Subject: Room-service robot for mid-size hotels

Hello,

Hotels on our dealers' books lack night staff to carry towels, drinks and meals upstairs. We need a delivery robot that drives itself from reception to the room door, rides the lift alone, and hands over two guests' orders from separate locked compartments. We plan 1,000 a year.

Each compartment must carry 20 kg and hold 25 litres. The robot may be at most 480 mm wide, 570 mm long and 1.2 m high, must weigh under 70 kg empty, and must turn on the spot within a 700 mm circle. Fully loaded, it must reach 1.2 m/s, climb 1 in 12 ramps and cross 10 mm lift sills.

It must work 10 hours on a charge and refill within 5. Our wall dock stays as it is: 5 A for 24 V class batteries, through two horizontal contacts, one 25 mm above the other, their middle 117 mm above the floor.

Guests and children will stand close. The robot must stop when it touches someone and before a stair edge. The emergency stop must work without software, survive a single fault, and halt a full robot within 1.2 m on the level. We will have it assessed to ISO 13482. A closing door may press with 15 N at most at its leading edge. Orders stay locked if power fails, but staff with a key must be able to get them out. A litre of spilled drink must not reach the electrics.

Dealers do the servicing, and should change a battery in ten minutes with hand tools.

Factory cost should stay under €4,000, with tooling spread over five years. We are a sheet-metal firm with an assembly hall. Press tools for metal don't pay at our numbers, and our fitters have no time to set mechanisms by eye.

Regards,
Head of product

**Design reasoning**

## Loads from the corridor

I plan for 63 kg empty and 103 kg with both compartments full.

- Ramp: 1,010 N × 0.083 = 84 N, plus about 20 N rolling resistance, makes 104 N, or 4.3 N·m at each of two 165 mm wheels.
- Stopping at 1.35 m/s² takes 103 × 1.35 = 139 N.
- Each compartment floor carries 200 N.

## Layout choices

| Question | Chosen | Alternative, and why it loses |
|---|---|---|
| Driven wheels | Near mid-length, with four casters | 100 mm from the tail: the nose swings at 410 mm, an 820 mm circle against 700 |
| Doors | Two leaves a compartment, leading edge 243 mm from the pivot | One leaf sweeps 410 mm, so the guest must step back |
| Lidar | In an open waist between base and cabinet | In the base's front wall it sees 180° at most; here the front posts leave 208° clear |
| Cabinet | Bolted decks on slotted uprights | A welded box distorts, and the doors would need setting by hand |
| Covers | Injection moulded | Thermoforming has cheaper tools, but screw wells and bosses must be added afterwards |

A rectangle at the brief's size limits has a 745 mm diagonal. The plan is therefore 430 × 510 mm with rounded corners, and turns in 610 mm.

## Keeping six wheels on the floor

With casters at both ends, rigid driven wheels would hang over every dip. Each hub motor sits on a trailing arm with 15.6 mm of travel each way. The spring gives 2.5 N/mm × 29 mm = 72.5 N; through the 155:100 lever that is 112 N, and the wheel's and arm's own weight brings it to about 150 N on the floor.

The arm's pivot is 88 mm up and 100 mm ahead of the axle, so thrust adds 0.88 of itself to the wheel's load. On the ramp that needs a grip of only 52 / (150 + 46) = 0.27. Braking takes load away: at grip 0.8 both tyres together hold 0.8 × 300 / 1.70 = 141 N.

The motors give 6.5 N·m rated and 16 peak. At peak, the axle's two flats, 7.5 × 28 mm, add 6 × 16,000 / (2 × 28 × 7.5²) = 30 MPa to the clamping pressure. With 4 kN in each M6 screw that makes 8,000 / (7.5 × 28) + 30 = 68 MPa, well under the steel cap's yield of 235 MPa; the aluminium arm's is higher. A torque key must hold the screws to that, since the 8 mm cap bends between them: 4,000 × 14 / (28 × 8² / 6) = 188 MPa.

## Doors that yield, but stay locked

One worm gearmotor a compartment, 2 N·m at 6 rpm, turns two meshing gears of equal size. Each gear drives a leaf through a parallel link, so the leaves mirror each other and open 100° in 2.8 s, plus the slowing at the ends. Foam pads, friction and a leaf's weight on a ramp take about 0.2 N·m a leaf.

A slip clutch carries the driving gear: 2 faces × 0.3 × 510 N × 7.2 mm = 2.2 N·m. If one leaf takes it all, its edge presses with 2.2 / 0.243 = 9 N. The link then carries up to 2.2 / (0.028 × sin 35°) = 137 N; it buckles near 900 N.

The pivots lie behind the side skins' edges, so the leaves hang on gooseneck arms. A spring-loaded bolt holds each leaf without power. A key in the rear skin draws both bolts of a compartment by cords; a thumb through a hole under the side panel then starts the leaves.

## Contact, stairs and the stop button

The whole base shell is the bumper. It floats on four rubber mounts, and five switches trip after 1.2 mm. The tail hatch is fixed to the frame inside the shell's opening, so docking does not trip them.

Four floor sensors look for edges. The front pair sits 82 mm ahead of the caster contacts, enough to stop from about 0.47 m/s before reaction time. At higher speed the two depth cameras must see the edge first. Backing is held to 0.2 m/s, which takes 15 mm to stop. Until the casters have swung round after a change of direction, they touch the floor only 22 mm inside the rear sensors and 42 mm inside the front ones, so the controller must start at a creep.

The stop button opens two relays in series, each through its own contact. Either line also commands the driver's quick stop, and delayed relay drop-out leaves power for braking.

## 40 kg above the waist

Four 42 mm posts carry the cabinet. Each 3 mm steel deck is bolted through four 20 × 20 mm uprights; its front rests on pins in the two hinge rods, which stand on the front posts. The rods thus serve as hinges and props.

## Materials and processes

| Family | Material | Process, and what it asks |
|---|---|---|
| Covers, leaves, liners | ABS, mostly 3 to 3.5 mm | Injection moulding; draft, thin ribs |
| Lenses, mats | PC, TPE | Injection moulding |
| Chassis, decks, brackets, hinge arms | Steel S235, 2 to 5 mm | Laser and bend; locating holes made in jigs |
| Uprights, leaf stiles | Aluminium | Sawn stock |
| Posts, clutch hubs | Aluminium, stainless 303 | Turning |
| Swing arms | Aluminium 6061-T6 | Milling |
| Gears | Steel C45 and PA6 | Hobbing |
| Three circuit boards | FR4 | Etched and populated |

The cost aim decides how pieces are shared. The lower leaf, its trim and both corner lenses fit either side when turned over, which saves four moulds. One liner and one deck serve both levels.

Hub motors, casters, gearmotors, solenoid bolts, battery, driver, computers, lidar, cameras and the 10.1 inch touchscreen are bought.

## Cables, assembly and service

The trunk cable crosses the waist in a rear duct and climbs behind the liners. Motor leads leave through the hollow axles, with slack for the arms.

Assembly runs upward: running gear on the chassis plate; battery housing, springs and base deck; shell and trays; cabinet floor; decks with their door drives; liners, leaves and hinge rods; head, cap and skins. Jig-made holes place the door drive, so nobody aligns its gears; the clutch nuts and end switches still need setting. Both are set to gauges, not by eye: the nuts with a torque key, until the gear slips at 2.2 N·m, and the switches with a 2 mm feeler under the idler gear.

Behind the four-screw hatch, the battery draws out by its handle and the electronics tray slides out. Service loops let the tray move before it is unplugged.

## Check

| Target | Verdict |
|---|---|
| Size, mass | Met: 430 × 510 × 1,060 mm, 63 kg; the wider base, brakes and any added weight must stay within 480 mm and 70 kg, or 110 kg full |
| 700 mm turning circle | Met: 610 mm, and 642 mm with the base 480 mm wide |
| 25 litres | Met: about 28 behind the door frame |
| 20 kg each | To be tested; the middle deck's nose may sag an estimated 1.8 mm into a 2.5 mm gap |
| 1.2 m/s | Met: 174 rpm gives 1.5 m/s |
| 1 in 12 ramp | Met climbing: 4.3 of 6.5 N·m, or 4.6 at 110 kg |
| 10 mm sill | Forward to be tested, estimated 11 N·m a wheel; missed in reverse, so the robot turns round in the lift |
| 10 hours | To be tested: at 92 % use the 25 Ah pack gives 0.92 × 25 × 25.6 = 589 Wh, and 589 / 48 W = 12.3 h, where 20 Ah would last 9.8 h; the wheel brakes may take 10 W at most between them, which leaves 589 / 58 = 10.2 h, just 2 % spare on an estimated 48 W; the draw must be measured, and cut if it is higher, since the dock's 5 A can refill little more in 5 hours |
| 5 hour charge | To be tested: refilling the 92 % used of 25 Ah takes 23 Ah / 5 A = 4.6 h, plus taper; the controller shuts down both computers and the screen meanwhile, as they take (10 + 8 + 4) / 25.6 = 0.9 A of the 5, which would make it 5.6 h |
| Dock | Met: bars 25 mm apart about 117 mm |
| Drives and rides lifts alone | To be tested: lidar, cameras and a lift radio are aboard, but the lift's end of the link is still to be worked out |
| Touch | Missed at the cabinet, which has no bumper, and at the fixed hatch: both need touch-sensitive strips that stop the robot, placed where the dock cannot press them; to be tested at the rest of the base, where the bumper's short travel cushions no blow, so the controller slows the robot near people, to a speed that the tests must set |
| Stairs | To be tested; near stairs marked on its map the controller holds the robot to 0.3 m/s, to leave the front sensors 49 mm for reaction |
| Stop within 1.2 m | To be tested: 0.8 m, or 0.9 m at 110 kg, plus reaction, using nearly all the tyres' grip |
| Stop without software, single fault | Missed within 1.2 m: if the driver fails to brake, the relays hold for up to 2.2 s, and the robot covers 2.2 × 1.5 = 3.3 m before its windings are shorted; both driven wheels need spring-applied brakes on the stop lines, 139 × 0.0825 / 2 = 5.7 N·m each, closed within 0.31 / 1.5 = 0.2 s, since 110 kg takes 1.5² × 110 / (2 × 139) = 0.89 m to stop |
| ISO 13482 | To be assessed, with the wheel brakes and touch strips fitted; touch and stair stops run through the main board alone, so their performance level must be worked out |
| Door force | Met at the clutch's rated friction: 9 N of the 15 allowed |
| Locked without power, key access | Met: each sprung bolt grips its barb by 7 mm, and the key draws it about 10 mm |
| One litre spilled | To be tested: the mat holds 1.2 litres level, but overflows on a ramp; drains and duct collars are the second line for the base, but the middle deck's holes above the lower door motor must still be collared or covered |
| Battery in ten minutes | To be tested |
| €4,000 | Not costed: quotes must show it, with tooling spread over 5,000 robots; shared moulds, sheet metal without press tools and bought drives serve it |

Two weak spots must not stay. With no friction brake, a stranded robot can be pushed home, but it creeps if left without power on a ramp; the brakes will hold it, and need a hand release. A side push of about 44 N at the cap lifts two casters (159 N × 0.27 / 0.97). The casters must stand wider, but a 480 mm base brings this only to 159 × 0.32 / 0.97 = 52 N; the push that topples it has to be worked out and tested, empty and full, and weight added low in the base if it falls short. Stopping on a down ramp takes longer than on the level, so the controller holds the robot to 0.9 m/s down the ramps marked on its map: with 110 kg, 0.9² × 110 / (2 × (141 − 90)) = 0.87 m.

The model that follows doesn't have the wheel brakes, the touch strips, the wider base or the middle deck's collars, and all four hold up its release. Still to be worked out are the brakes' room at the hub motors, the strips' course past leaves and dock, and a base that widens without the cabinet.

design.py (build123d, millimetres) builds the pieces and their assembly, and ends with product, the parts list, where each made piece names the folder of its shop programs. Its other words: bodies: what moves as one, the first standing still; joins: how the copies of a body hold; joints: a tree, each at 0 in the pose drawn; stops: copies that meet at the end of a range; loops: pins that close a linkage; couples: gears, screws, belts and cables; rolls: how it runs on the floor; springs: their two ends; cables: drawn only; order: each copy with the way it comes from, and how far; show: about six seconds of the product at work; along: threaded on before the wire is fixed; carries: the load of its use; yearly: how many are made in a year; spec: the ratings, loads, sizes and flows of such a product; drives: what moves each axis; tools: tool points with their payload. Part 1 of 4:

FILE: design.py
"""Hotel delivery robot: a differential-drive base, a cabinet of two compartments behind four powered leaves, and a cap with a touchscreen."""

from math import asin, atan2, cos, degrees, hypot, pi, radians, sin, sqrt, tan

from build123d import *


SIDES = (1, -1)
UP, DOWN, FORE, AFT = (0, 0, 1), (0, 0, -1), (0, -1, 0), (0, 1, 0)
STAND = (Align.CENTER, Align.CENTER, Align.MIN)
CLEAR = {3: 3.4, 3.5: 3.9, 4: 4.5, 5: 5.5, 6: 6.6, 8: 9}  # clearance holes by screw size
PILOT, BOSS_D = 2.9, 7.5  # bosses for 3.5 mm thread-forming screws
CLINCH_D = 4.2  # hole for an M3 clinch nut or standoff

# Footprint: a bowed front, two large corners, straight sides and a flat tail
LENGTH, WIDTH = 510, 430
BOW_R, NOSE_R, TAIL_R = 330, 140, 70
SIDE_X, END_Y = WIDTH / 2, LENGTH / 2
BOW_Y, NOSE_X = BOW_R - END_Y, SIDE_X - NOSE_R
BOW_ANGLE = degrees(asin(NOSE_X / (BOW_R - NOSE_R)))
NOSE_Y = BOW_Y - (BOW_R - NOSE_R) * cos(radians(BOW_ANGLE))
TAIL_X, TAIL_Y = SIDE_X - TAIL_R, END_Y - TAIL_R
FAR = 300  # reaches past every cover

# Mouldings
WALL, THICK_WALL, SEAM = 3, 3.5, 0.4
DRAFT = 0.6  # upright walls lean by this, the base shell's too
WELL_D, WELL_WALL = 11, 2.5  # wells that sink the screws of a cover
TRIM_W, TRIM_T, TRIM_SUNK = 26, 2, 1.5
CORNER_R, ROOT_R = 1.5, 0.8  # inside corners between walls, and at the roots of ribs, lips and bosses
LENS_T, LENS_LEDGE, LENS_PLAY = 2, 1.5, 0.15
GATE_POCKET = (8, 0.6, 1.2)  # width, depth and thickness: it sinks the gate in a lens's edge, behind the face

# Base shell
SKIRT_Z, BASE_TOP, BASE_EDGE_R = 14, 230, 2
BASE_CORNER_R = 1  # inside that edge; a larger one would thicken the corner and sink
BUMP_PLAY, BOBBIN, BOBBIN_THREADS = 2.5, (15, 15), (10, 6)  # the shell is the bumper: it floats on four rubber bobbins, with this play round what passes through it
U_Y, U_Z, U_R = -127, 88, 60  # outer edge of the silver U
SCOOP_DEPTH, SCOOP_R, SCOOP_EDGE_R = 14, 14, 8  # the sunken front, its blend into the U, and its soft top edge
FRONT_LIGHT = dict(heading=55, ends=((0, 110), (90, -100)), z=62, height=11, sunk=0)  # ends: the heading of each, and its place across that
REAR_LIGHT = dict(heading=90, ends=((90, 162), (90, 234)), z=203, height=14, sunk=0)
BASE_WINDOW = dict(heading=0, ends=((0, -44), (0, 44)), z=140, height=21, sunk=SCOOP_DEPTH)
SHELL_SCREWS = [(s * x, y) for s in SIDES for x, y in ((125, -50), (152, 95))]
DUCT_Y, DUCT_D = 231, 28  # harness duct across the waist
BAY_X, BAY_Z, COLLAR_H = 138, (66, 224), 8  # opening in the tail for battery and service tray, and the collars that keep spills out of the duct
HATCH_Z, HATCH_Y = 117, 250  # height of the battery's middle, and the hatch's face
CONTACT_L, CONTACT_W, CONTACT_T, CONTACT_PITCH, CONTACT_HOLES, TERMINAL_T, WAVE_T = 110, 10, 5, 25, 80, 0.8, 0.5
CONTACT_SLEEVE = 5  # brass sleeves through the hatch take the screws' clamp and the current
REAR_SENSOR, REAR_SENSOR_Z, REAR_SENSOR_FACE, REAR_SENSOR_PORT = (90, 14, 22), 83, (80, 15), 30
ROCKER_X, PUSH_AT, ROCKER_HOLE = 75, (100, 200), (12.9, 19.2)  # power switch, and the switch that frees the wheels for pushing: cut-outs of KCD1 rockers

# Chassis
CHASSIS_Z, CHASSIS_T, BASE_DECK_Z, BASE_DECK_T, PLATE_INSET = 64, 5, 180, 3, 8
CHASSIS_TOP, BASE_DECK_TOP = CHASSIS_Z + CHASSIS_T, BASE_DECK_Z + BASE_DECK_T
PILLAR_D, PILLAR_WALL = 16, 3
CASTERS = [(s * x, y) for x, y in ((130, -159), (141, 195)) for s in SIDES]
CASTER_D, CASTER_W, CASTER_H, CASTER_TRAIL, CASTER_HOLES, CASTER_T = 65, 23, 84, 20, 42, 2.5  # the largest that swivel inside the skirt
CASTER_WELL, MOUNT_T, MOUNT_R, MOUNT_ANGLES, MOUNT_ARM = 78, 5, 48, (20, 140, 260), 18  # each stands in a hole of the chassis, under a mount on three spacers
BATTERY, BATTERY_Y, BATTERY_HANDLE, BATTERY_PAD = (160, 245, 90), 95.5, (84, 22, 10), (60, 20)
HOUSING_T, PAD_T, HOUSING_FOOT_X, HOUSING_FOOT_Y = 2, 3, 96, (30, 140)
HOUSING_X = BATTERY[0] / 2 + 0.5
HOUSING_FRONT, HOUSING_REAR = BATTERY_Y - BATTERY[1] / 2 - PAD_T, BATTERY_Y + BATTERY[1] / 2
EAR_Y = HOUSING_REAR + 2 * HOUSING_T
HATCH_SCREWS = [(s * 100, HATCH_Z + dz) for s in SIDES for dz in (-24, 24)]
TRAY_T, TRAY_X, TRAY_Y, TRAY_NOSE, TRAY_LAP = 3, 75, (-182, -50), (38, -235), 15  # the chassis' opening over the navigation tray
TRAY_SCREWS = [(s * (TRAY_X + TRAY_LAP / 2), y) for s in SIDES for y in (TRAY_Y[0] + 10, TRAY_Y[1] - 14)]
MAST_T, MAST_W, MAST_Y, MAST_FOOT = 3, 72, -210, 18
COMPUTER, COMPUTER_Y, COMPUTER_HOLES = (120, 80, 45), -140, (136, 56)  # 47 mm behind it stay free for its plugs
SERVICE_T, SERVICE_X, SERVICE_Y, SERVICE_TAB = 3, 123, (-2, 212), (106, 24, 22, 16)  # tray that slides out of the tail; tabs: x, width, height, drop of the screw
SERVICE_TOP, SERVICE_PINS, SERVICE_PLAY = BASE_DECK_TOP + SERVICE_T, [(s * 55, 6) for s in SIDES], 0.2
DRIVER, DRIVER_AT, DRIVER_HOLES = (134, 97, 31), (10, 65), (144, 70)
RESISTOR, RESISTOR_AT, RESISTOR_HOLES, RESISTOR_FOOT = (16, 50, 16), (106, 42), (21.4, 39.7), 2.6
CAMERA, CAMERA_HOLES, BRACKET_T = (64, 14, 16), 45, 2
BROW_BRACKET_Y, BRACKET_FOOT = -220, 15
BOARD_T, STANDOFF_L, BOARD_MARGIN = 1.6, 10, 4
POWER_BOARD, POWER_AT = (236, 86), (0, 167)
MAIN_BOARD, MAIN_AT = (52, 110), (-96, 65)
DOOR_BOARD, DOOR_BOARD_AT = (70, 112), (125, 96)
SCREEN_BOARD, SCREEN_BOARD_AT = (130, 90), (0, -100)
POWER_PLUGS = {
    "battery": (-25, 43), "charger": (-54, 43), "trunk": (14, 43), "rear sensor": (34, 37), "pack": (47, 37), "switch": (62, 33), "push": (100, 33),
    "wheels": (99, -43), "brake": (82, -18), "computer": (-38, -36), "main": (-54, -36), "run": (98, 8), "right phases": (62, -22), "left phases": (-69, -36),
}
MAIN_PLUGS = {
    "supply": (0, -38), "driver": (8, -49), "computer": (-8, -49), "right guards": (21, 6), "left guards": (-21, -9),
    "right front": (20, 24), "right rear": (20, 35), "left front": (-20, 24), "left rear": (-20, 35),
}
DOOR_PLUGS = {
    "trunk": (-35, 8), "screen": (-18, -36), "stop": (19, 36), "upper ends": (-16, 36), "lower ends": (1, 36),
    "upper motor": (-9, 22), "lower motor": (9, 22), "upper latches": (-18, 50), "lower latches": (18, 50),
}
SCREEN_PLUGS = {"radio": (-42, 38), "left antenna": (-25, 38), "network": (-8, 38), "speakers": (8, 38), "right antenna": (25, 38), "supply": (42, 38), "display": (0, -37)}
TRUNK_PEGS, DRIVE_FUSE = (4.6, 4.7), (-6, 15)  # the trunk socket's two pegs: from the edge, and apart
COMPUTER_PORTS = {name: 19 * (k - 2.5) for k, name in enumerate(("main", "supply", "lidar", "lower camera", "upper camera", "network"))}
COMPUTER_PORT_Z, DRIVER_PORT_X, DRIVER_PORT_Z, DRIVER_INLET_Y, BATTERY_PORT, BATTERY_DATA_X, LIDAR_PORT = 22, 46, 18, 20, (-25, 75), 47, (28, 20)
GROMMET_D, BASE_GROMMETS = 28, [(98, -62), (-98, -62), (28, -58), (-60, -58)]

# Bumper switches and cliff sensors, under the chassis
BUMP_SWITCH, BUMP_HOLES, PLUNGER, BUMP_GAP = (27.8, 15.9, 10.3), (22.2, 10.3), (6, 10), 0.7  # V3 size; it trips when the skirt has come in by 1.2, and the chassis stops that at 3 to 4
NOSE_SWITCH_HEADING, FLANK_SWITCH_Y, LIGHT_RELIEF = 12, 120, 2.5  # the chassis' edge is cut back behind the front lights
CLIFF, CLIFF_HOLES, CLIFF_EAR, CLIFF_INSET, CLIFF_HEADING, CLIFF_X = (18, 12, 8), 26, 2, 18, 18.5, 70
LEAD_HOLE, LEAD_HOLES = 11, [(s * x, y) for s in SIDES for x, y in ((80, -198), (116, 105))]

# Waist
POST_D, POSTS = 42, [(s * 186, y) for y in (-103, 168) for s in SIDES]
POST_NECK = 35  # inside the base shell, which moves past it
LIDAR_Y, LIDAR_D, LIDAR_TOP, LIDAR_HOLES = -172, 50, 260, 52

# Drive wheels and suspension
WHEEL_D, TRACK, AXLE_D, AXLE_FLATS = 165, 350, 15, 13
AXLE_Z = WHEEL_D / 2
ARM_X, ARM_W, ARM_HUB, PIVOT_D, BUSH_D = 130, 28, 12, 10, 12
STACK, HUB_W = 32, 48  # width of the motor's laminations, and of its drum
# The pivot is high, so that thrust adds 0.88 of its force to the wheels' load, and braking takes as much away.
#   Sills, with 40 kg, at a crawl: 10 mm takes 11 N m a wheel and a grip of 0.55, 13 mm takes 13 N m and 0.65. They are taken forward: the robot turns round in the lift.
PIVOT_Y, PIVOT_Z = -100, 88
SWING = 9  # 15.6 mm each way at the wheel
SPRING_Y, SPRING_Z, SPRING_D, SPRING_WIRE, SPRING_COILS, SPRING_FREE = 55, 66, 33, 2.8, 9, 123
CAP_L, CAP_T, CAP_GAP, CAP_EAR, CLAMP_Y = 48, 8, 0.5, (40, 18), 16
FORK_T, FORK_GAP, FORK_Y, FORK_HOLES, FORK_BORE = 4, ARM_W + 2.8, (-14, 30), (-6, 8, 22), 8.1  # 0.8 of end play over the bushes' flanges
BUFFER_D, BUFFER_H, BUFFER_THREAD, BUFFER_DRILL, DROOP_X = 25, 6, 9, 13, 99
GUIDE_RIM, GUIDE_FLANGE, GUIDE_SPIGOT, GUIDE_D, GUIDE_THREAD, GUIDE_DRILL = 34, 20, (26.5, 6), 12, 13, 18
CAP_Z = AXLE_Z + AXLE_FLATS / 2
SPRING_L = BASE_DECK_Z - GUIDE_FLANGE - SPRING_Z
DROOP_Y = PIVOT_Y - BUFFER_D / 2 + ((CAP_Z - PIVOT_Z) / cos(radians(SWING)) - (CHASSIS_TOP + BUFFER_H - PIVOT_Z)) / tan(radians(SWING))
GUIDE_L = round(BASE_DECK_Z - PIVOT_Z - (SPRING_Y - PIVOT_Y + GUIDE_D / 2 - 1) * tan(radians(SWING)) - (SPRING_Z + BUFFER_H - PIVOT_Z) / cos(radians(SWING)), 1)

# Cabinet frame
FLOOR_Z, TIER, FLOOR_T, DECK_T, DECK_INSET = 284, 320, 3, 3, 6  # FLOOR_Z: top of the floor plate
TIERS = (0, TIER)
DECK_Z, ROOF_Z, POST_TOP = FLOOR_Z + TIER, FLOOR_Z + 2 * TIER, FLOOR_Z - FLOOR_T
PROFILE, UPRIGHT_X, UPRIGHT_Y = 20, 187, (-30, 140)
UPRIGHTS = [(s * UPRIGHT_X, y) for s in SIDES for y in UPRIGHT_Y]
FRAME_X = UPRIGHT_X + PROFILE / 2
DECK_FLANGE, DECK_SCREW_DROP, DECK_BOLT_HOLE = 25, 16, 5.2  # bolts through the uprights set the height of the decks
DRAINS = [(s * 200, 35) for s in SIDES]
BACK_Y, BACK_FLANGE, BACK_SPAN, LINER_SCREW, REAR_SCREW = 215, 32, (75, 140), (95, 24), (125, 18)  # screws: x, height on the flange
RIM_SCREWS = [(s * x, y) for x, y in ((60, -190), (150, 20), (60, 190)) for s in SIDES]
RAIL_SCREWS = [(0, -237), (135, -205), (-135, -205)]
CAP_SCREWS, CAP_HOLE = [(s * x, y) for x, y in ((192, -85), (195, 172)) for s in SIDES], 6.4  # wide holes take up the scatter of the cap's shrinkage
BROW_FEET = [(s * 84, BROW_BRACKET_Y + BRACKET_FOOT) for s in SIDES]
DECK_GROMMETS = [(0, DUCT_Y), (42, DUCT_Y)]  # for the trunk, and for the doors' leads
SPEAKER_X, SPEAKER_Y, SPEAKER_HOLES, RADIO_AT, RADIO_HOLES = 36, 203, 44, (-125, 90), 72

# Cabinet skins
CABINET_Z, SKIN_TOP = 263, 959
JAMB_Y, OPENING_TOP, OPENING_R = -132.5, 927, 60
BROW_Y = -196  # a seam parts the brow from the side skins, so that each leaves its mould
PANEL_Y, PANEL_Z, PANEL_R, PANEL_T, PANEL_GAP = (-80, 170), (326, 929), 30, 2, 0.6
SKIN_SCREW_Z, SKIN_FLOOR, PANEL_MAGNET = (380, 860), 3.25, (10, 10)  # the floor of a well brings its screw's head up to the magnet
PANEL_NOTCH = (2.5, 30)  # for a fingernail, in the rear edge
RIB_T, RIB_H, RIB_Z, SIDE_RIB_Y, REAR_RIB_X, SLIDING_HOLE = 1.8, 9, (290, 945), 222, 182, 5.6  # ribs keep the rear seams straight
RAIL_Z, RAIL_SHELF = (596.5, 603), 28
EYE_Z, EYE_W, EYE_H, EYE_RAMP, EYE_Y = 949, 52, 14, 8, -249.5
EYE_TILT, EYE_LENS = 25, (0, -241.5, 952)  # the upper camera sees the floor from 0.8 m ahead
BROW_SCREWS = [(s * x, 942) for x in (85, 120) for s in SIDES]

# Cap and screen
CREASE_Z, CAP_TOP, CAP_BEVEL, CAP_LIP = 961, 970, 13, 5
SCREEN_Y, SCREEN_Z, SCREEN_SLOPE, GLASS, BEZEL_RIM, BEZEL_R = -80, 1030, 18, (242, 185), 4, 10
BEZEL_H, BEZEL_TAPER, BEZEL_FACE = 8.5, 2.3, 4  # it thins toward the front
BEZEL, DISPLAY = (GLASS[0] + 2 * BEZEL_RIM, GLASS[1] + 2 * BEZEL_RIM), (229, 152)
WEDGE = [(-66, 968.5, 0, 380, 334, 135, 80), (-71, 982, 1.5, 306, 272, 58, 46), (-71, 1004, 7.5, 268, 230, 22, 20)]  # y, z, slope, width, length, front and rear corners
COVE_FROM, COVE_H, COVE_SLOPES = -30, 2, (58, 42)  # the round inside the wedge: its start along the seat, its depth, its run-out at the flanks and the rear
STOP_Y, STOP_D, STOP_L = 170, 16, 28  # 16 mm panel hole of the stop button

# Leaves
DOOR_GAP, CENTRE_GAP = 2, 1.5
LOWER_DOOR, UPPER_DOOR = (283, 594), (605, OPENING_TOP - DOOR_GAP)
DOOR_HEADING = 36  # the way a leaf faces, from straight ahead
DOOR_SWING = 100
JAMB_CLEAR, JAMB_RUN_OUT = 1.4, 70  # the back of a leaf's edge is bevelled to pass the jamb by this, and the bevel runs out round the upper corner

# Hinges and door drive, as on the lower tier
HINGE_X, HINGE_Y, ROD_D, HINGE_T, HINGE_BUSH_D, HINGE_FLANGE_D = 198, -112, 8, 4, 11, 13
LOW_ARM_Z, HIGH_ARM_Z = 289.5, 587.5  # the outer faces of the two arms
NECK_R, SPOKE_W, HUB_R, TAIL_ANGLE, HOOK_R = (41, 57), 13, 9, 100, 68
ROD_HOLE, ROD_PIN = 8.1, (3, 12)  # each rod stands on a post, and props the front of both decks on cross pins
STILE, STILE_AT, STILE_HOLES, STILE_THREAD, STILE_DRILL = (25, 10), (-60, -18), 15, 10, 14  # ties the two arms of a leaf against twisting; placed from the pivot
STOP_R, STOP_ANGLE, STOP_SWING, STOP_POST, STOP_SLEEVE, STOP_HOLE = 63, 219, DOOR_SWING + 1, (10, 20), 4, 6.1  # one pin ends the swing both ways, before the top arm's spoke reaches the side skin
TABS = [(241, (22, 58), {30: 16.5, 50: 11}), (217, (-115, -91), {-103: 13})]  # face along the leaf's heading; span and holes across it, with each pilot's depth
TAB_HOLE_Z, TAB_H = 18, 26
LATCH, LATCH_AT, LATCH_HOLES, LATCH_FOOT = (54, 28, 28), (-72, 175), (32, 35), 2  # bolt actuator; its nose across and along the leaf's heading
BOLT_D, BOLT_STROKE, BARB_GRIP, BARB_PLAY, BARB_LAND, BARB_RAMP = 10, 10, 7, 3, 4, 30  # the play lets a leaf lock from 1 degree ajar; the ramp lets it be pushed shut
CRANK_R, CRANK_ANGLE, LINK_L, LINK_W, LINK_T, LINK_Z, PIN_D, LINK_EYE = 28, 165, 250, 12, 3, 588.2, 5, 5.02
PIN_THREADS = {"Crank pin": 8, "Link pin": 4}
MODULE, TEETH, GEAR_W, GEAR_Z, BACKLASH, SHAFT_D, STUD_D, STUD_SEAT = 1.5, 50, 8, 592, 0.12, 6, 8, 6.5
CLUTCH_FLANGE, CLUTCH_D, CLUTCH_FLAT, CLUTCH_HOLE = (18, 6.5), 10, 4.2, 26  # two linings, friction 0.3, 510 N at radius 7.2: the gear slips at 2.2 N m
LINING_T, PLATE_T, PLATE_D, CLUTCH_NUT = 1, 2, 20, 5
DISC_T, DISC_CONE = 0.5, 0.16  # two nested discs, pressed from 0.65 onto the flat of their curve: 0.1 of wear costs a twentieth of the force
GEAR_X = MODULE * TEETH / 2
GEAR_Y = HINGE_Y + sqrt(LINK_L**2 - (HINGE_X - GEAR_X) ** 2)
DRIVE_Z, DRIVE_T, DRIVE_SPAN, DRIVE_HALF, DRIVE_HOLE, WASHER_T = 582, 2, (-50, 50), (30, 76), 3.1, 0.8
DRIVE_SCREWS = [(s * 17, GEAR_Y + y) for y in (DRIVE_SPAN[0] - 15, DRIVE_SPAN[1] + 15) for s in SIDES]
MOTOR_HOLES = [(s * 9, y) for s in SIDES for y in (-9, 24)]  # JGY-370 face, 18 x 33
CLIP_X, CLIP_Y = 108, (-90, 40, 150)

# Hand release, as on the lower tier. A quarter turn of the key in the rear skin draws both bolts by their cords, and stays there, past dead centre.
# A thumb through the hole behind either side panel then presses the hinge arm's tail: 35 N over 10 mm sets both leaves 40 mm ajar
KEY_X, KEY_Z, KEY_TURN, KEY_PAST = -80, 576, 90, 10
KEY_HEAD, KEY_BARREL, KEY_FLATS, KEY_PLUG, KEY_SQUARE, KEY_PLAY = (23, 5), (19, 14), 16, 12, 7, 0.2  # cam lock for the standard 19 x 16 double-D hole
KEY_Y = END_Y - KEY_HEAD[1]
LEVER_R, LEVER_W, LEVER_T, CORD_PIN = 16, 14, 4, 8  # it pulls 10 mm
KEY_BRACKET, KEY_FOOT, KEY_SCREW_Y = (38, 20, 36), (36, 60), 198  # reach toward the cords, margin round the lock, leg for the cords; width and length of the foot
FERRULE_L, FERRULE_HEAD, FERRULE_DEPTHS = 6, 8, (30, 19)  # the right cord's and the left cord's, ahead of the lock's head
RELEASE_Y, RELEASE_Z, RELEASE_HOLE = -54, HIGH_ARM_Z - HINGE_T / 2, 25

# Liners
LINER_X, LINER_Y, LINER_H, LINER_R = 175, -130, 257, 14
LINER_PAD, LINER_PADS = (18, 350, 12), [(-100, 5), (0, -65), (100, 5)]  # the middle one lies between the barbs of the lower hinge arms
MAT, MAT_Y, MAT_T = (312, 326, 14), 40, 2  # lifts out, and holds 1.2 litres of a spill
SEAL, SEAL_HEADING, SEAL_SQUEEZE, LIP_H = (10, 15, 6), 72, 0.28, 249  # a short foam pad on the jamb's lip: 4 N at 25 kPa, 0.1 N m a leaf
JAMB_X, FASCIA_X, FASCIA_H, LINER_BACK = 203.5, 125, (284, 298), BACK_Y - 4

# Lathe work
LEAD_IN = 0.5


# ---------------------------------------------------------------- shared forms


def polar(r, angle):
    return Vector(r * cos(radians(angle)), r * sin(radians(angle)))


def grid(dx, dy, at=(0, 0)):
    """Four points on a rectangle."""
    return [(at[0] + sx * dx / 2, at[1] + sy * dy / 2) for sx in SIDES for sy in SIDES]


def board_holes(size, at=(0, 0)):
    """One in each corner, and on a long board a pair half-way."""
    dx, dy = size[0] - 2 * BOARD_MARGIN, size[1] - 2 * BOARD_MARGIN
    return grid(dx, dy, at) + [(at[0], at[1] + s * dy / 2) for s in SIDES if dx > 150]


def bores(points, d, mode=Mode.SUBTRACT):
    """Round holes in the sketch being drawn."""
    with Locations(*points):
        Circle(d / 2, mode=mode)


def window(at, width, length, corner=0):
    """A cut-out in the sketch being drawn."""
    with Locations(at):
        if corner:
            RectangleRounded(width, length, corner, mode=Mode.SUBTRACT)
        else:
            Rectangle(width, length, mode=Mode.SUBTRACT)


def facing(heading, z=0):
    """An upright plane that looks outward, turned by heading from straight ahead toward the right."""
    return Plane((0, 0, z), x_dir=polar(1, heading), z_dir=polar(1, heading - 90))


def plan(inset=0):
    """The footprint, moved inward by inset."""
    with BuildSketch() as sketch:
        with BuildLine():
            CenterArc((0, BOW_Y), BOW_R - inset, 270 - BOW_ANGLE, 2 * BOW_ANGLE)
            CenterArc((NOSE_X, NOSE_Y), NOSE_R - inset, 270 + BOW_ANGLE, 90 - BOW_ANGLE)
            CenterArc((-NOSE_X, NOSE_Y), NOSE_R - inset, 180, 90 - BOW_ANGLE)
            CenterArc((TAIL_X, TAIL_Y), TAIL_R - inset, 0, 90)
            CenterArc((-TAIL_X, TAIL_Y), TAIL_R - inset, 90, 90)
            Line((-TAIL_X, END_Y - inset), (TAIL_X, END_Y - inset))
            for s in SIDES:
                Line((s * (SIDE_X - inset), NOSE_Y), (s * (SIDE_X - inset), TAIL_Y))
        make_face()
    return sketch.sketch


def skin_arc(heading):
    """Centre and radius of the footprint's arc that faces a heading."""
    return ((0, BOW_Y), BOW_R) if heading < BOW_ANGLE else ((NOSE_X, NOSE_Y), NOSE_R) if heading < 90 else ((TAIL_X, TAIL_Y), TAIL_R)


def skin(inset, z0, z1, draft=0):
    """The body between two heights; with draft it narrows upward."""
    with BuildPart() as part:
        extrude(Plane.XY.offset(z0) * plan(inset), z1 - z0, dir=UP, taper=draft)
    return part.part


def band(outer, inner, z0, z1, draft=0):
    """A layer of the skin between two insets."""
    with BuildPart() as part:
        add(skin(outer, z0, z1, draft))
        add(skin(inner, z0, z1, draft), mode=Mode.SUBTRACT)
    return part.part


def across(points, corner=None, x0=-FAR, x1=FAR):
    """A side-view outline drawn right across the robot; corner: (point, radius) to round."""
    with BuildPart() as part:
        with BuildSketch(Plane.YZ.offset(x0)) as outline:
            Polygon(*points, align=None)
            if corner:
                fillet(outline.vertices().sort_by_distance((*corner[0], 0))[0], corner[1])
        extrude(amount=x1 - x0, dir=(1, 0, 0))
    return part.part


def prism(points, z0, z1):
    with BuildPart() as part:
        with BuildSketch(Plane.XY.offset(z0)):
            Polygon(*points, align=None)
        extrude(amount=z1 - z0, dir=UP)
    return part.part


def peg(at, way, d, length, draft=0):
    """A round body that starts at diameter d and widens by draft."""
    place = Plane(at, z_dir=way)
    if not draft:
        return Solid.make_cylinder(d / 2, length, place)
    return Solid.make_cone(d / 2, d / 2 + length * tan(radians(draft)), length, place)


def cup(at, way, depth):
    """The outside of a screw well whose floor bears on the frame at 'at'."""
    return peg(at, way, WELL_D + 2 * WELL_WALL, depth, 1)


def well(at, way, depth, screw, floor=WALL, hole=None):
    """The hollow of a screw well, with the hole through its floor."""
    with BuildPart() as part:
        add(peg(Vector(at) + Vector(way) * floor, way, WELL_D, depth, 1))
        add(peg(at, way, hole or CLEAR[screw], floor))
    return part.part


def rims(part, centres):
    """The round edges of a part that have these centres."""
    return [edge for edge in part.edges().filter_by(GeomType.CIRCLE) if any((edge.arc_center - at).length < 0.01 for at in centres)]


def flange(at, outward, fold, width, height, t, angle=90):
    """A bend of radius t and its leg. at: the middle of the sheet's edge, on the inside face; height: the leg's straight length plus t."""
    inner, outer = (Vector(0, t) + polar(r, angle - 90) for r in (t, 2 * t))
    leg = polar(height - t, angle)
    with BuildPart() as part:
        with BuildSketch(Plane(at, x_dir=outward, z_dir=Vector(outward).cross(Vector(fold)))):
            with BuildLine():
                CenterArc((0, t), t, 270, angle)
                CenterArc((0, t), 2 * t, 270, angle)
                Line((0, 0), (0, -t))
                if height > t:
                    Polyline(inner, inner + leg, outer + leg, outer)
                else:
                    Line(inner, outer)
            make_face()
        extrude(amount=width / 2, both=True)
    return part.part


def block(x, y, z):
    """A box between pairs of coordinates."""
    return Solid.make_box(*(max(p) - min(p) for p in (x, y, z)), Plane((min(x), min(y), min(z))))


def turned(points):
    """A (radius, z) outline turned about z."""
    with BuildPart() as part:
        with BuildSketch(Plane.XZ):
            Polygon(*points, align=None)
        revolve(axis=Axis.Z)
    return part.part


def mirrored(piece):
    with BuildPart() as part:
        add(piece)
        mirror(about=Plane.YZ, mode=Mode.REPLACE)
    return part.part


# ---------------------------------------------------------------- base covers


def base_inset(z):
    """How far the drafted base shell lies inside the footprint at a height."""
    return (z - SKIRT_Z) * tan(radians(DRAFT))


def base_skin(inset, top=BASE_TOP + 10):
    return skin(inset, SKIRT_Z, top, DRAFT)


def u_field(inset):
    """The front of the base inside the silver U's outer edge, shrunk by inset; it opens upward by the draft."""
    y, z = U_Y - inset, U_Z + inset
    return across([(-FAR, z), (y, z), (y + (FAR - z) * tan(radians(DRAFT)), FAR), (-FAR, FAR)], ((y, z), U_R - inset))


def scoop(wall):
    """What is sunk out of the base's front inside the U."""
    with BuildPart() as part:
        add(u_field(TRIM_W - wall))
        add(base_skin(SCOOP_DEPTH + wall, FAR + 10), mode=Mode.SUBTRACT)
        floor = [face for face in part.faces() if face.geom_type == GeomType.CONE]
        edges = [edge for face in floor for edge in face.edges()]
        fillet([e for e in edges if e.center().Z < FAR - 1 and sum(e.is_same(other) for other in edges) == 1], SCOOP_R + wall)
    return part.part


def base_body(wall):
    """The base shell's outside, or with a wall the room in it."""
    with BuildPart() as part:
        add(base_skin(wall, BASE_TOP - wall))
        add(scoop(wall), mode=Mode.SUBTRACT)
        fillet(part.faces().sort_by(Axis.Z)[-1].edges().filter_by_position(Axis.Y, -FAR, U_Y - TRIM_W + wall + 2), SCOOP_EDGE_R - wall)
        fillet(part.faces().sort_by(Axis.Z)[-1].edges().filter_by_position(Axis.Y, U_Y - TRIM_W / 2, FAR), BASE_CORNER_R if wall else BASE_EDGE_R)
    return part.part


def lens_prism(lens, inset=0):
    """The round-ended outline of a lens, drawn outward through the shell."""
    with BuildPart() as part:
        for (heading, across_it), s, mode in zip(lens["ends"], SIDES, (Mode.ADD, Mode.INTERSECT)):
            with BuildSketch(facing(heading, lens["z"]).offset(60)):
                with Locations((across_it + s * FAR, 0)):
                    SlotOverall(2 * (FAR - inset), lens["height"] - 2 * inset)
            extrude(amount=FAR, mode=mode)
    return part.part


def lens_layer(lens, outer, inner, inset):
    """The part of a lens outline that lies between two depths under the shell's face."""
    face, z = base_inset(lens["z"]) + lens["sunk"], lens["z"]
    with BuildPart() as part:
        add(lens_prism(lens, inset))
        add(skin(face + inner, z - 20, z + 20), mode=Mode.SUBTRACT)
        if outer is not None:
            add(skin(face + outer, z - 20, z + 20), mode=Mode.INTERSECT)
    return part.part


def lens_seat(lens):
    """The rebate for a lens, and the opening behind it."""
    with BuildPart() as part:
        add(lens_layer(lens, None, LENS_T, 0))
        add(lens_layer(lens, None, THICK_WALL + 1, LENS_LEDGE))
    return part.part


def bay_opening():
    """The opening in the tail that the hatch shuts, drawn outward through the shell."""
    with BuildPart() as part:
        with BuildSketch(facing(180, sum(BAY_Z) / 2).offset(HATCH_Y - WALL)):
            RectangleRounded(2 * BAY_X, BAY_Z[1] - BAY_Z[0], 3)
        extrude(amount=60, taper=-1)
    return part.part


SHELL_SEAT, DUCT_HOLE = BASE_DECK_TOP + BOBBIN[1], DUCT_D + 2 * BUMP_PLAY


def base_top_holes():
    """Holes in the top of the base shell for posts, lidar and duct, and its screw wells."""
    under = BASE_TOP - THICK_WALL
    holes = [(x, y, POST_D + 1) for x, y in POSTS] + [(0, LIDAR_Y, LIDAR_D + 2 * BUMP_PLAY), (0, DUCT_Y, DUCT_HOLE)]
    return [peg((x, y, under), UP, d, 20, 1) for x, y, d in holes] + [well((x, y, SHELL_SEAT), UP, 35, 4) for x, y in SHELL_SCREWS]


def base_cups():
    return [cup((x, y, SHELL_SEAT), UP, BASE_TOP - SHELL_SEAT - 1) for x, y in SHELL_SCREWS]


def make_base_shell():
    with BuildPart() as rebate:
        add(u_field(0))
        add(base_skin(TRIM_SUNK), mode=Mode.SUBTRACT)
    with BuildPart() as part:
        add(base_body(0))
        add(base_body(THICK_WALL), mode=Mode.SUBTRACT)
        add([rebate.part, bay_opening()], mode=Mode.SUBTRACT)
        add([*base_cups(), peg((0, DUCT_Y, BASE_TOP), UP, DUCT_HOLE + 4.5, COLLAR_H / 2, -1)])
        fillet(rims(part, [(x, y, BASE_TOP - THICK_WALL) for x, y in SHELL_SCREWS]), ROOT_R)
        add(base_top_holes(), mode=Mode.SUBTRACT)
        for light in (FRONT_LIGHT, REAR_LIGHT):
            seat = lens_seat(light)
            add([seat, mirrored(seat)], mode=Mode.SUBTRACT)
        add(lens_seat(BASE_WINDOW), mode=Mode.SUBTRACT)
    return part.part


def make_base_trim():
    """Its two ends are rounded off with the soft edge of the sunken front."""
    y, top = U_Y - TRIM_W, BASE_TOP - BASE_EDGE_R
    with BuildPart() as part:
        add(band(TRIM_SUNK - TRIM_T, TRIM_SUNK, SKIRT_Z, top, DRAFT))
        add(u_field(0.2), mode=Mode.INTERSECT)
        add(u_field(TRIM_W + 0.2), mode=Mode.SUBTRACT)
        add(across([(-FAR, 0), (0, 0), (0, top), (y, top), (y, top - TRIM_W), (-FAR, top - TRIM_W)], ((y, top), SCOOP_EDGE_R)), mode=Mode.INTERSECT)
    return part.part


def gate_pocket(lens):
    """A notch in the back of a lens's edge, about its mid-height: what is left of the gate stays clear of the rebate."""
    (width, depth, thickness), (centre, r) = GATE_POCKET, skin_arc(lens["heading"])
    with BuildPart() as part:
        with Locations(Plane(Vector(*centre, lens["height"] / 2 - LENS_PLAY - depth), x_dir=polar(1, lens["heading"]), z_dir=UP)):
            Box(width, r, lens["height"], align=(Align.CENTER, Align.MAX, Align.MIN))
        add(skin(base_inset(lens["z"]) + lens["sunk"] + LENS_T - thickness, -20, 40), mode=Mode.INTERSECT)
    return part.part


def make_lens(lens):
    """A flush lens about its own mid-height, so that one shape serves both sides."""
    with BuildPart() as part:
        with Locations((0, 0, -lens["z"])):
            add(lens_layer(lens, 0, LENS_T, LENS_PLAY))
        add(gate_pocket(lens), mode=Mode.SUBTRACT)
    return part.part


def make_front_lens():
    return make_lens(FRONT_LIGHT)


def make_rear_lens():
    return make_lens(REAR_LIGHT)


def make_base_window():
    return make_lens(BASE_WINDOW)


HATCH_SPAN = (BAY_Z[0] + BUMP_PLAY - HATCH_Z, BAY_Z[1] - BUMP_PLAY - HATCH_Z)


def hatch_hollows():
    """Screw wells, the cut-outs for the switches and the rear sensor, and the holes for the contact bars' sleeves."""
    inside = HATCH_Y - WALL
    wells = [well((x, EAR_Y, z - HATCH_Z), AFT, 40, 3) for x, z in HATCH_SCREWS]
    holes = [peg((x, inside, z), AFT, CONTACT_SLEEVE + 0.2, WALL) for x, z in grid(CONTACT_HOLES, CONTACT_PITCH)]
    cuts = [(ROCKER_X, 0, *ROCKER_HOLE), (PUSH_AT[0], PUSH_AT[1] - HATCH_Z, *ROCKER_HOLE), (0, REAR_SENSOR_Z - HATCH_Z, *(size + SEAM for size in REAR_SENSOR_FACE))]
    return [*wells, *holes, *[block((x - w / 2, x + w / 2), (inside, HATCH_Y), (z - h / 2, z + h / 2)) for x, z, w, h in cuts]]


def make_battery_hatch():
    inside, (z0, z1) = HATCH_Y - WALL, HATCH_SPAN
    posts = [(x, HOUSING_REAR, z) for x, z in grid(120, 64)] + [(s * (SERVICE_X + 6), BACK_Y - 2 * BASE_DECK_T, BASE_DECK_Z - HATCH_Z + 1) for s in SIDES]
    with BuildPart() as part:
        with BuildSketch(facing(180).offset(inside)):
            with Locations((0, (z0 + z1) / 2)):
                RectangleRounded(2 * (BAY_X - BUMP_PLAY), z1 - z0, 3)
        extrude(amount=WALL)
        add([cup((x, EAR_Y, z - HATCH_Z), AFT, inside - EAR_Y + 1) for x, z in HATCH_SCREWS])
        for at in posts:  # hollow posts: four keep the battery home, two bear on the base deck
            add(peg(at, AFT, 10, inside - at[1] + 1, DRAFT))
            add(peg(at, AFT, 7, inside - at[1], -DRAFT), mode=Mode.SUBTRACT)
        fillet(rims(part, [(x, inside, z - HATCH_Z) for x, z in HATCH_SCREWS] + [(x, inside, z) for x, _, z in posts]), ROOT_R)
        add(hatch_hollows(), mode=Mode.SUBTRACT)
    return part.part


# ---------------------------------------------------------------- cabinet covers


def ahead_of(y, z0, z1, lean):
    """All that lies ahead of y between two heights; the cut leans by a draft."""
    return across([(-FAR, z0), (y, z0), (y + (z1 - z0) * tan(radians(lean)), z1), (-FAR, z1)])


def rim_body(wall):
    """The bottom rim: flush under the leaves, tucked behind the skins elsewhere."""
    z0, lean = CABINET_Z + wall, (POST_TOP - CABINET_Z - wall) * tan(radians(DRAFT))
    with BuildPart() as part:
        add(skin(wall + lean, z0, POST_TOP, -DRAFT))
        add(ahead_of(JAMB_Y - SEAM - lean - wall, z0, POST_TOP, DRAFT), mode=Mode.INTERSECT)
        add(skin(WALL + SEAM + wall + lean, z0, POST_TOP, -DRAFT))
        if wall:
            fillet(part.faces().sort_by(Axis.Z)[0].edges(), CORNER_R)
    return part.part


def duct_bore():
    top = CABINET_Z + WALL + COLLAR_H
    return peg((0, DUCT_Y, top), DOWN, DUCT_D - 4, top - BASE_TOP + THICK_WALL, -DRAFT)


def make_bottom_rim():
    floor, drop = CABINET_Z + WALL, CABINET_Z - BASE_TOP + THICK_WALL
    with BuildPart() as part:
        add(rim_body(0))
        add(rim_body(WALL), mode=Mode.SUBTRACT)
        add(peg((0, DUCT_Y, CABINET_Z), DOWN, DUCT_D, drop, -DRAFT))
        add(peg((0, DUCT_Y, floor), UP, DUCT_D + 0.2, COLLAR_H, -DRAFT))
        fillet(rims(part, [(0, DUCT_Y, z) for z in (CABINET_Z, floor)]), ROOT_R)
        add([duct_bore(), *[peg((x, y, floor), DOWN, 6, WALL) for x, y in DRAINS]], mode=Mode.SUBTRACT)
        add([peg((x, y, POST_TOP), DOWN, BOSS_D, POST_TOP - floor, 1) for x, y in RIM_SCREWS])
        fillet(rims(part, [(x, y, floor) for x, y in RIM_SCREWS]), ROOT_R)
        add([peg((x, y, POST_TOP), DOWN, PILOT, POST_TOP - floor, -DRAFT) for x, y in RIM_SCREWS], mode=Mode.SUBTRACT)
        add([peg((x, y, CABINET_Z), UP, POST_D + 1, WALL + CORNER_R) for x, y in POSTS], mode=Mode.SUBTRACT)
    return part.part


def make_middle_rail():
    (z0, z1), under = RAIL_Z, DECK_Z - DECK_T
    with BuildPart() as part:
        add(band(0, WALL, z0, z1, DRAFT))
        add(band(1, RAIL_SHELF, under - WALL, under))
        add(ahead_of(JAMB_Y - SEAM, z0, z1, -1), mode=Mode.INTERSECT)
        with Locations(*[(x, y, under) for x, y in RAIL_SCREWS]):
            Hole(CLEAR[3] / 2)
    return part.part


def opening(gap, z0=0):
    """The door opening in side view, with its rounded top corner, less a gap."""
    y, top = JAMB_Y - gap, OPENING_TOP - gap
    return across([(-FAR, z0), (y, z0), (y, top), (-FAR, top)], ((y, top), OPENING_R - gap))


def tail_sector(grow):
    """The part of the skin between the middles of the two rear corners."""
    x, reach = TAIL_X + grow * sqrt(2), 2 * TAIL_R
    return prism([(x, TAIL_Y), (x + reach, TAIL_Y + reach), (-x - reach, TAIL_Y + reach), (-x, TAIL_Y)], CABINET_Z, SKIN_TOP)


def panel_outline(x, grow):
    with BuildSketch(Plane.YZ.offset(x)) as sketch:
        with Locations((sum(PANEL_Y) / 2, sum(PANEL_Z) / 2)):
            RectangleRounded(PANEL_Y[1] - PANEL_Y[0] + 2 * grow, PANEL_Z[1] - PANEL_Z[0] + 2 * grow, PANEL_R + grow)
    return sketch.sketch


def release_hole(dz):
    """A hole for a thumb, facing the tail of the upper hinge arm."""
    return peg((SIDE_X - WALL - PANEL_T, RELEASE_Y, RELEASE_Z + dz), (1, 0, 0), RELEASE_HOLE, WALL)


def side_hollows():
    """The side panel's pocket, the screw wells under it, and a slot that lets a fingernail behind its notch."""
    z, notch = sum(PANEL_Z) / 2, PANEL_NOTCH[1] / 2
    with BuildPart() as part:
        extrude(panel_outline(SIDE_X - PANEL_T, 0), PANEL_T + 1)
        add([well((FRAME_X, y, z), (1, 0, 0), SIDE_X - FRAME_X - WALL, 5, SKIN_FLOOR) for y in UPRIGHT_Y for z in SKIN_SCREW_Z])
        add(block((SIDE_X - WALL - PANEL_T, SIDE_X - PANEL_T), (PANEL_Y[1] - 9, PANEL_Y[1] - 1), (z - notch, z + notch)))
    return part.part


def rib(at, way):
    """An upright rib that stands out from the inside of a skin."""
    with BuildPart() as part:
        with BuildSketch(Plane(Vector(*at, sum(RIB_Z) / 2) - Vector(way) * 1.5, x_dir=UP, z_dir=way)):
            Rectangle(RIB_Z[1] - RIB_Z[0], RIB_T)
        extrude(amount=RIB_H + 1.5, taper=DRAFT)
    return part.part


def tail_reach(offset):
    """How far the inside of a rear corner lies from its centre one way, at that offset the other way."""
    return sqrt((TAIL_R - WALL) ** 2 - offset**2)


def make_right_skin():
    with BuildPart() as part:
        add(band(0, WALL, CABINET_Z, SKIN_TOP))
        add(block((0, FAR), (BROW_Y, FAR), (CABINET_Z, SKIN_TOP)), mode=Mode.INTERSECT)
        add([opening(0), tail_sector(SEAM / 2)], mode=Mode.SUBTRACT)
        extrude(panel_outline(SIDE_X - WALL - PANEL_T, WALL), PANEL_T)
        add([cup((FRAME_X, y, z), (1, 0, 0), SIDE_X - FRAME_X - WALL) for y in UPRIGHT_Y for z in SKIN_SCREW_Z])
        add(rib((TAIL_X + tail_reach(SIDE_RIB_Y - TAIL_Y), SIDE_RIB_Y), (-1, 0, 0)))
        add([side_hollows(), *[release_hole(dz) for dz in TIERS]], mode=Mode.SUBTRACT)
    return part.part


def make_left_skin():
    return mirrored(make_right_skin())


def make_side_panel():
    width = PANEL_Y[1] - PANEL_Y[0] - 2 * PANEL_GAP
    with BuildPart() as part:
        with BuildSketch():
            RectangleRounded(width, PANEL_Z[1] - PANEL_Z[0] - 2 * PANEL_GAP, PANEL_R - PANEL_GAP)
            window((width / 2, 0), 2 * PANEL_NOTCH[0], PANEL_NOTCH[1], 2)
        extrude(amount=PANEL_T)
    return part.part


REAR_SCREWS = [(s * REAR_SCREW[0], BACK_Y + t, z + REAR_SCREW[1]) for z, t in ((FLOOR_Z, FLOOR_T), (DECK_Z, DECK_T), (ROOF_Z, DECK_T)) for s in SIDES]

def rear_hollows():
    """Screw wells, the holes for the key locks, and the slots for the speakers and the cabinet's air. The middle screws locate the skin; at the others it may grow and shrink."""
    with BuildPart() as part:
        with BuildSketch(facing(180).offset(END_Y - WALL)):
            with Locations((0, ROOF_Z + 15), (0, FLOOR_Z + 50)):
                with GridLocations(8, 0, 17, 1):
                    SlotOverall(22, 3, rotation=90)
        extrude(amount=WALL)
        add([peg((KEY_X, END_Y, KEY_Z + dz), FORE, KEY_HEAD[0] + 2, WALL) for dz in TIERS])
        add([well(at, AFT, END_Y - BACK_Y, 3, hole=None if DECK_Z < at[2] < ROOF_Z else SLIDING_HOLE) for at in REAR_SCREWS])
    return part.part


def make_rear_skin():
    with BuildPart() as part:
        add(band(0, WALL, CABINET_Z, SKIN_TOP))
        add(tail_sector(-SEAM / 2), mode=Mode.INTERSECT)
        add([cup(at, AFT, END_Y - at[1] - 1) for at in REAR_SCREWS])
        fillet(rims(part, [(x, END_Y - WALL, z) for x, _, z in REAR_SCREWS]), ROOT_R)
        add([rib((s * REAR_RIB_X, TAIL_Y + tail_reach(REAR_RIB_X - TAIL_X)), FORE) for s in SIDES])
        fillet(part.edges(Select.NEW).filter_by(lambda edge: edge.length > TIER), ROOT_R)
        add(rear_hollows(), mode=Mode.SUBTRACT)
    return part.part


def eye_mouth(wall):
    """The upper camera's recess: a ramp under it lets the camera see the floor."""
    with BuildPart() as part:
        with BuildSketch(Plane.XZ.offset(END_Y + 0.5)):
            with Locations((0, EYE_Z - EYE_RAMP / 2 + 0.3)):
                RectangleRounded(EYE_W + 2 + 2 * wall, EYE_H + EYE_RAMP + 2 * wall, 6 + wall)
        with BuildSketch(Plane.XZ.offset(-EYE_Y)) as seat:
            with Locations((0, EYE_Z)):
                RectangleRounded(EYE_W + 2 * wall, EYE_H + 2 * wall, 6 + wall)
        loft()
        extrude(seat.sketch, -LENS_T - wall, taper=1 if wall else 0)
        if not wall:
            with BuildSketch(Plane.XZ.offset(-EYE_Y - LENS_T)):
                with Locations((0, EYE_Z)):
                    RectangleRounded(EYE_W - 2 * LENS_LEDGE, EYE_H - 2 * LENS_LEDGE, 4.5)
            extrude(amount=-2)
    return part.part


def make_brow():
    with BuildPart() as features:
        add(eye_mouth(2))
        add([peg((x, BROW_BRACKET_Y, z), FORE, BOSS_D, END_Y + BROW_BRACKET_Y, DRAFT) for x, z in BROW_SCREWS])
        add([peg((x, BROW_BRACKET_Y, z), FORE, PILOT, 10 if abs(x) > 100 else 20, -DRAFT) for x, z in BROW_SCREWS], mode=Mode.SUBTRACT)
        add(skin(1, OPENING_TOP, SKIN_TOP), mode=Mode.INTERSECT)
    with BuildPart() as part:
        add(band(0, WALL, OPENING_TOP, SKIN_TOP))
        end, loss = BROW_Y - SEAM, (END_Y + BROW_Y) * tan(radians(DRAFT))
        add(across([(-END_Y - 1, OPENING_TOP), (end, OPENING_TOP + loss), (end, SKIN_TOP - loss), (-END_Y - 1, SKIN_TOP)]), mode=Mode.INTERSECT)
        add(features.part)
        add(eye_mouth(0), mode=Mode.SUBTRACT)
    return part.part


def make_brow_window():
    with BuildPart() as part:
        with BuildSketch():
            RectangleRounded(EYE_W - 0.4, EYE_H - 0.4, 5.8)
        extrude(amount=LENS_T)
    return part.part


def sloped(y, z, slope):
    return Plane((0, y, z), x_dir=(1, 0, 0), z_dir=(0, -sin(radians(slope)), cos(radians(slope))))


SCREEN = sloped(SCREEN_Y, SCREEN_Z, SCREEN_SLOPE)
BEZEL_SEAT = sloped(*tuple(SCREEN.offset(-BEZEL_H).origin)[1:], SCREEN_SLOPE - BEZEL_TAPER)
CAP_GATE, CAP_GATE_D = BEZEL_SEAT.from_local_coords((0, BEZEL[1] / 2 - 10, 0.5)), 7  # the sprue is drilled out under the bezel


def cap_cove():
    """Rounds the corner under the bezel's seat, where the wedge's walls are steep."""
    with BuildPart() as room:
        for plane, size, slope, mode in zip((Plane.XZ, Plane.YZ), BEZEL, COVE_SLOPES, (Mode.ADD, Mode.INTERSECT)):
            with BuildSketch(plane.offset(-FAR)) as profile:
                Trapezoid(size - 1.5 * WALL + 2 * COVE_H / tan(radians(slope)), COVE_H, slope, align=(Align.CENTER, Align.MAX))
                fillet(profile.vertices().group_by(Axis.Y)[-1], CORNER_R)
            extrude(amount=2 * FAR, mode=mode)
    with BuildPart() as part:
        with Locations((0, COVE_FROM, -COVE_H)):
            Box(FAR, FAR, 2 * COVE_H, align=(Align.CENTER, Align.MIN, Align.MIN))
        add(room.part, mode=Mode.SUBTRACT)
    return BEZEL_SEAT.offset(-WALL) * part.part


def cap_body(wall):
    """The cap's outside, or with a wall the room in it: a bevelled lid out of which the screen wedge flows."""
    seam = SKIN_TOP + SEAM
    rows = [(0, seam), (0, CREASE_Z), (CAP_BEVEL, CAP_TOP)]
    if wall:
        rows = [(WALL + 2.4, seam - CAP_LIP), (WALL + 2.6, CREASE_Z + 0.8), (CAP_BEVEL + 0.5, CAP_TOP - wall)]
    with BuildPart() as part:
        loft([Plane.XY.offset(z) * plan(inset) for inset, z in rows], ruled=True)
        if wall:
            fillet(part.edges().filter_by_position(Axis.Z, CREASE_Z, CREASE_Z + 1), CORNER_R)
        sections = [(sloped(y, z, slope), *size) for y, z, slope, *size in WEDGE] + [(BEZEL_SEAT, *BEZEL, BEZEL_R, BEZEL_R)]
        for (place, width, length, *corners), (sink, shrink) in zip(sections, ((1, 0.4), (0.72, 0.8), (0.65, 0.85), (1, 0.7))):
            with BuildSketch(place.offset(-wall * sink)) as section:
                Rectangle(width - 2 * wall * shrink, length - 2 * wall * shrink)
                for end, corner in zip((0, -1), corners):
                    fillet(section.vertices().group_by(Axis.Y)[end], corner - wall * shrink)
        loft()
        if wall:
            add(cap_cove(), mode=Mode.SUBTRACT)
    return part.part


def cap_bosses():
    """Long bosses down to the roof deck, cored out behind their inserts."""
    height = CAP_TOP - ROOF_Z - WALL
    with BuildPart() as part:
        for x, y in CAP_SCREWS:
            add(peg((x, y, ROOF_Z), UP, 11, height + 1, DRAFT))
            add([peg((x, y, ROOF_Z), UP, 6, 8), peg((x, y, ROOF_Z), UP, 5.8, height, -DRAFT)], mode=Mode.SUBTRACT)
    return part.part


def cap_lip():
    """The lip inside the skins, left open at the front for the upper camera."""
    seam = SKIN_TOP + SEAM
    with BuildPart() as part:
        add([skin(WALL + 0.5, seam - CAP_LIP, seam, -2), skin(0, seam, CREASE_Z)])
        fillet(part.faces().filter_by(Axis.Z).sort_by(Axis.Z)[1].inner_wires()[0].edges(), ROOT_R)
        split(bisect_by=Plane.XY.offset(seam), keep=Keep.BOTTOM)
        add(across([(-FAR, SKIN_TOP - 10), (-230, SKIN_TOP - 10), (-236, seam), (-FAR, seam)]), mode=Mode.SUBTRACT)
    return part.part


def cap_land():
    """The raised land on the wedge that locates the bezel's skirt."""
    with BuildPart() as part:
        with BuildSketch(BEZEL_SEAT.offset(-0.5)):
            with Locations((0, BEZEL[1] / 4 - 4)):
                RectangleRounded(BEZEL[0] - 6, BEZEL[1] / 2, BEZEL_R - 3)
        extrude(amount=2, dir=UP)
    return part.part


def cap_holes():
    with BuildPart() as part:
        with BuildSketch(Plane((0, SCREEN_Y + 2, CAP_TOP + 20))):
            RectangleRounded(DISPLAY[0] + 2, DISPLAY[1], 3)
        extrude(amount=80, taper=-1)
        add(peg((0, STOP_Y, CAP_TOP - WALL), UP, STOP_D + 0.3, WALL))
    return part.part


def make_top_cap():
    with BuildPart() as part:
        add([cap_body(0), cap_lip(), cap_land()])
        add(cap_body(WALL), mode=Mode.SUBTRACT)
        add(cap_bosses())
        add([cap_holes(), peg(CAP_GATE + (0, 0, 4), DOWN, CAP_GATE_D, 12)], mode=Mode.SUBTRACT)
    return part.part


def make_screen_bezel():
    with BuildPart() as part:
        with BuildSketch():
            RectangleRounded(BEZEL[0] - 0.4, BEZEL[1] - 0.4, BEZEL_R - 0.2)
        extrude(amount=-2 * BEZEL_H, taper=-1)
        fillet(part.faces().sort_by(Axis.Z)[-1].edges(), 1)
        with BuildSketch(Plane.XY.offset(-BEZEL_FACE)):
            RectangleRounded(BEZEL[0] - 5.4, BEZEL[1] - 5.4, BEZEL_R - 2.7)
        extrude(amount=-2 * BEZEL_H, taper=-1, mode=Mode.SUBTRACT)
        fillet(part.edges().filter_by_position(Axis.Z, -BEZEL_FACE - 0.01, -BEZEL_FACE + 0.01), CORNER_R)
        split(bisect_by=sloped(0, -BEZEL_H, -BEZEL_TAPER))
        with BuildSketch():
            RectangleRounded(GLASS[0] + 0.4, GLASS[1] + 0.4, 6.2)
        extrude(amount=-2, mode=Mode.SUBTRACT)
        with BuildSketch(Plane.XY.offset(-2)):
            RectangleRounded(DISPLAY[0] + 2, DISPLAY[1] + 12, 2)
        extrude(amount=2 - BEZEL_FACE, mode=Mode.SUBTRACT)
    return part.part


# ---------------------------------------------------------------- leaves and liners

LEAF = facing(DOOR_HEADING)
TAB_Z = (LOW_ARM_Z + TAB_HOLE_Z, HIGH_ARM_Z - TAB_HOLE_Z)


def jamb_sweep(upper):
    """The room about the hinge that a right leaf keeps free for the jamb's corner."""
    corner = Vector(NOSE_X + sqrt(NOSE_R**2 - (JAMB_Y - NOSE_Y) ** 2), JAMB_Y)
    r = (corner - Vector(HINGE_X, HINGE_Y)).length + JAMB_CLEAR
    z = JAMB_RUN_OUT + (OPENING_TOP - OPENING_R - UPPER_DOOR[0] if upper else TIER)
    with BuildPart() as part:
        with BuildSketch(Plane.XZ) as outline:
            Polygon((0, -1), (r, -1), (r, z), (FAR, z), (0, 2 * z), align=None)
            fillet(outline.vertices().sort_by_distance((r, z, 0))[0], JAMB_RUN_OUT)
        revolve(axis=Axis.Z)
    return Pos(HINGE_X, HINGE_Y) * part.part


def leaf_region(upper):
    """A right leaf's outline, about its own lower edge."""
    z0, z1 = UPPER_DOOR if upper else LOWER_DOOR
    with BuildPart() as part:
        add(block((CENTRE_GAP / 2, FAR), (-FAR, JAMB_Y - DOOR_GAP), (0, z1 - z0)))
        if upper:
            with Locations((0, 0, -z0)):
                add(opening(DOOR_GAP), mode=Mode.INTERSECT)
        add(jamb_sweep(upper), mode=Mode.SUBTRACT)
    return part.part


def leaf_field(upper, grow=0):
    """The white field of a leaf inside its silver band."""
    y = JAMB_Y - DOOR_GAP - TRIM_W
    edge = Vector(NOSE_X + sqrt(NOSE_R**2 - (y - NOSE_Y) ** 2), y).dot(LEAF.x_dir) + grow
    top = UPPER_DOOR[1] - UPPER_DOOR[0] - TRIM_W + grow if upper else TIER + 40
    with BuildPart() as part:
        with BuildSketch(LEAF.offset(150)) as outline:
            Polygon((-FAR, -40), (edge, -40), (edge, top), (-FAR, top), align=None)
            fillet(outline.vertices().sort_by_distance((edge, top, 0))[0], OPENING_R - DOOR_GAP - TRIM_W + grow)
        extrude(amount=200)
    return part.part


def leaf_rebate(upper):
    with BuildPart() as part:
        add(band(-1, TRIM_SUNK, -40, TIER + 40))
        add(leaf_field(upper), mode=Mode.SUBTRACT)
    return part.part


def make_leaf(upper):
    rows = [z + TIER - UPPER_DOOR[0] if upper else z - LOWER_DOOR[0] for z in TAB_Z]
    with BuildPart() as bosses:
        seats = [(LEAF.from_local_coords((u, z, face)), depth) for face, _, holes in TABS for u, depth in holes.items() for z in rows]
        add([peg(at, LEAF.z_dir, BOSS_D, 25, DRAFT) for at, _ in seats])
        add([peg(at, LEAF.z_dir, PILOT, depth, -DRAFT) for at, depth in seats], mode=Mode.SUBTRACT)
        add(skin(2, 0, TIER), mode=Mode.INTERSECT)
    with BuildPart() as part:
        add(band(0, THICK_WALL, 0, TIER))
        add(bosses.part)
        add(leaf_region(upper), mode=Mode.INTERSECT)
        add(leaf_rebate(upper), mode=Mode.SUBTRACT)
    return part.part


def make_leaf_trim(upper):
    with BuildPart() as part:
        add(band(TRIM_SUNK - TRIM_T, TRIM_SUNK, 0, TIER))
        add(leaf_region(upper), mode=Mode.INTERSECT)
        add(leaf_field(upper, 0.2), mode=Mode.SUBTRACT)
    return part.part


def make_lower_leaf():
    return make_leaf(False)


def make_upper_right_leaf():
    return make_leaf(True)


def make_upper_left_leaf():
    return mirrored(make_leaf(True))


def make_lower_trim():
    return make_leaf_trim(False)


def make_upper_right_trim():
    return make_leaf_trim(True)


def make_upper_left_trim():
    return mirrored(make_leaf_trim(True))


def liner_body(wall, front=LINER_Y):
    """A compartment's box about its level underside; the ceiling takes the draft of both."""
    with BuildPart() as part:
        for y in (front, LINER_BACK - wall):
            loss = (y - LINER_Y) * tan(radians(DRAFT))
            with BuildSketch(Plane.XZ.offset(-y)):
                with Locations((0, LINER_H / 2 - loss)):
                    RectangleRounded(2 * (LINER_X - loss - wall), LINER_H - 2 * (loss + wall), LINER_R - wall)
        loft(ruled=True)
        fillet(part.faces().sort_by(Axis.Y)[-1].edges(), 6 - wall)
    return part.part


SEAL_SEAT = Vector(NOSE_X, NOSE_Y) + polar(NOSE_R - THICK_WALL - SEAL[2] * (1 - SEAL_SQUEEZE), SEAL_HEADING - 90)
LINER_PULL = Vector(0, cos(radians(DRAFT)), -sin(radians(DRAFT)))
LINER_GATE = Vector(0, BACK_Y + 2, LINER_H / 2)  # on a dimple in the back wall
LINER_WELLS = [(s * LINER_SCREW[0], BACK_Y, LINER_SCREW[1] - LINER_PAD[2]) for s in SIDES]


def liner_hollows():
    return [*[well(at, FORE, BACK_Y - LINER_BACK + 1, 3) for at in LINER_WELLS], peg(LINER_GATE - LINER_PULL * WALL, -LINER_PULL, WELL_D, 8, 1)]
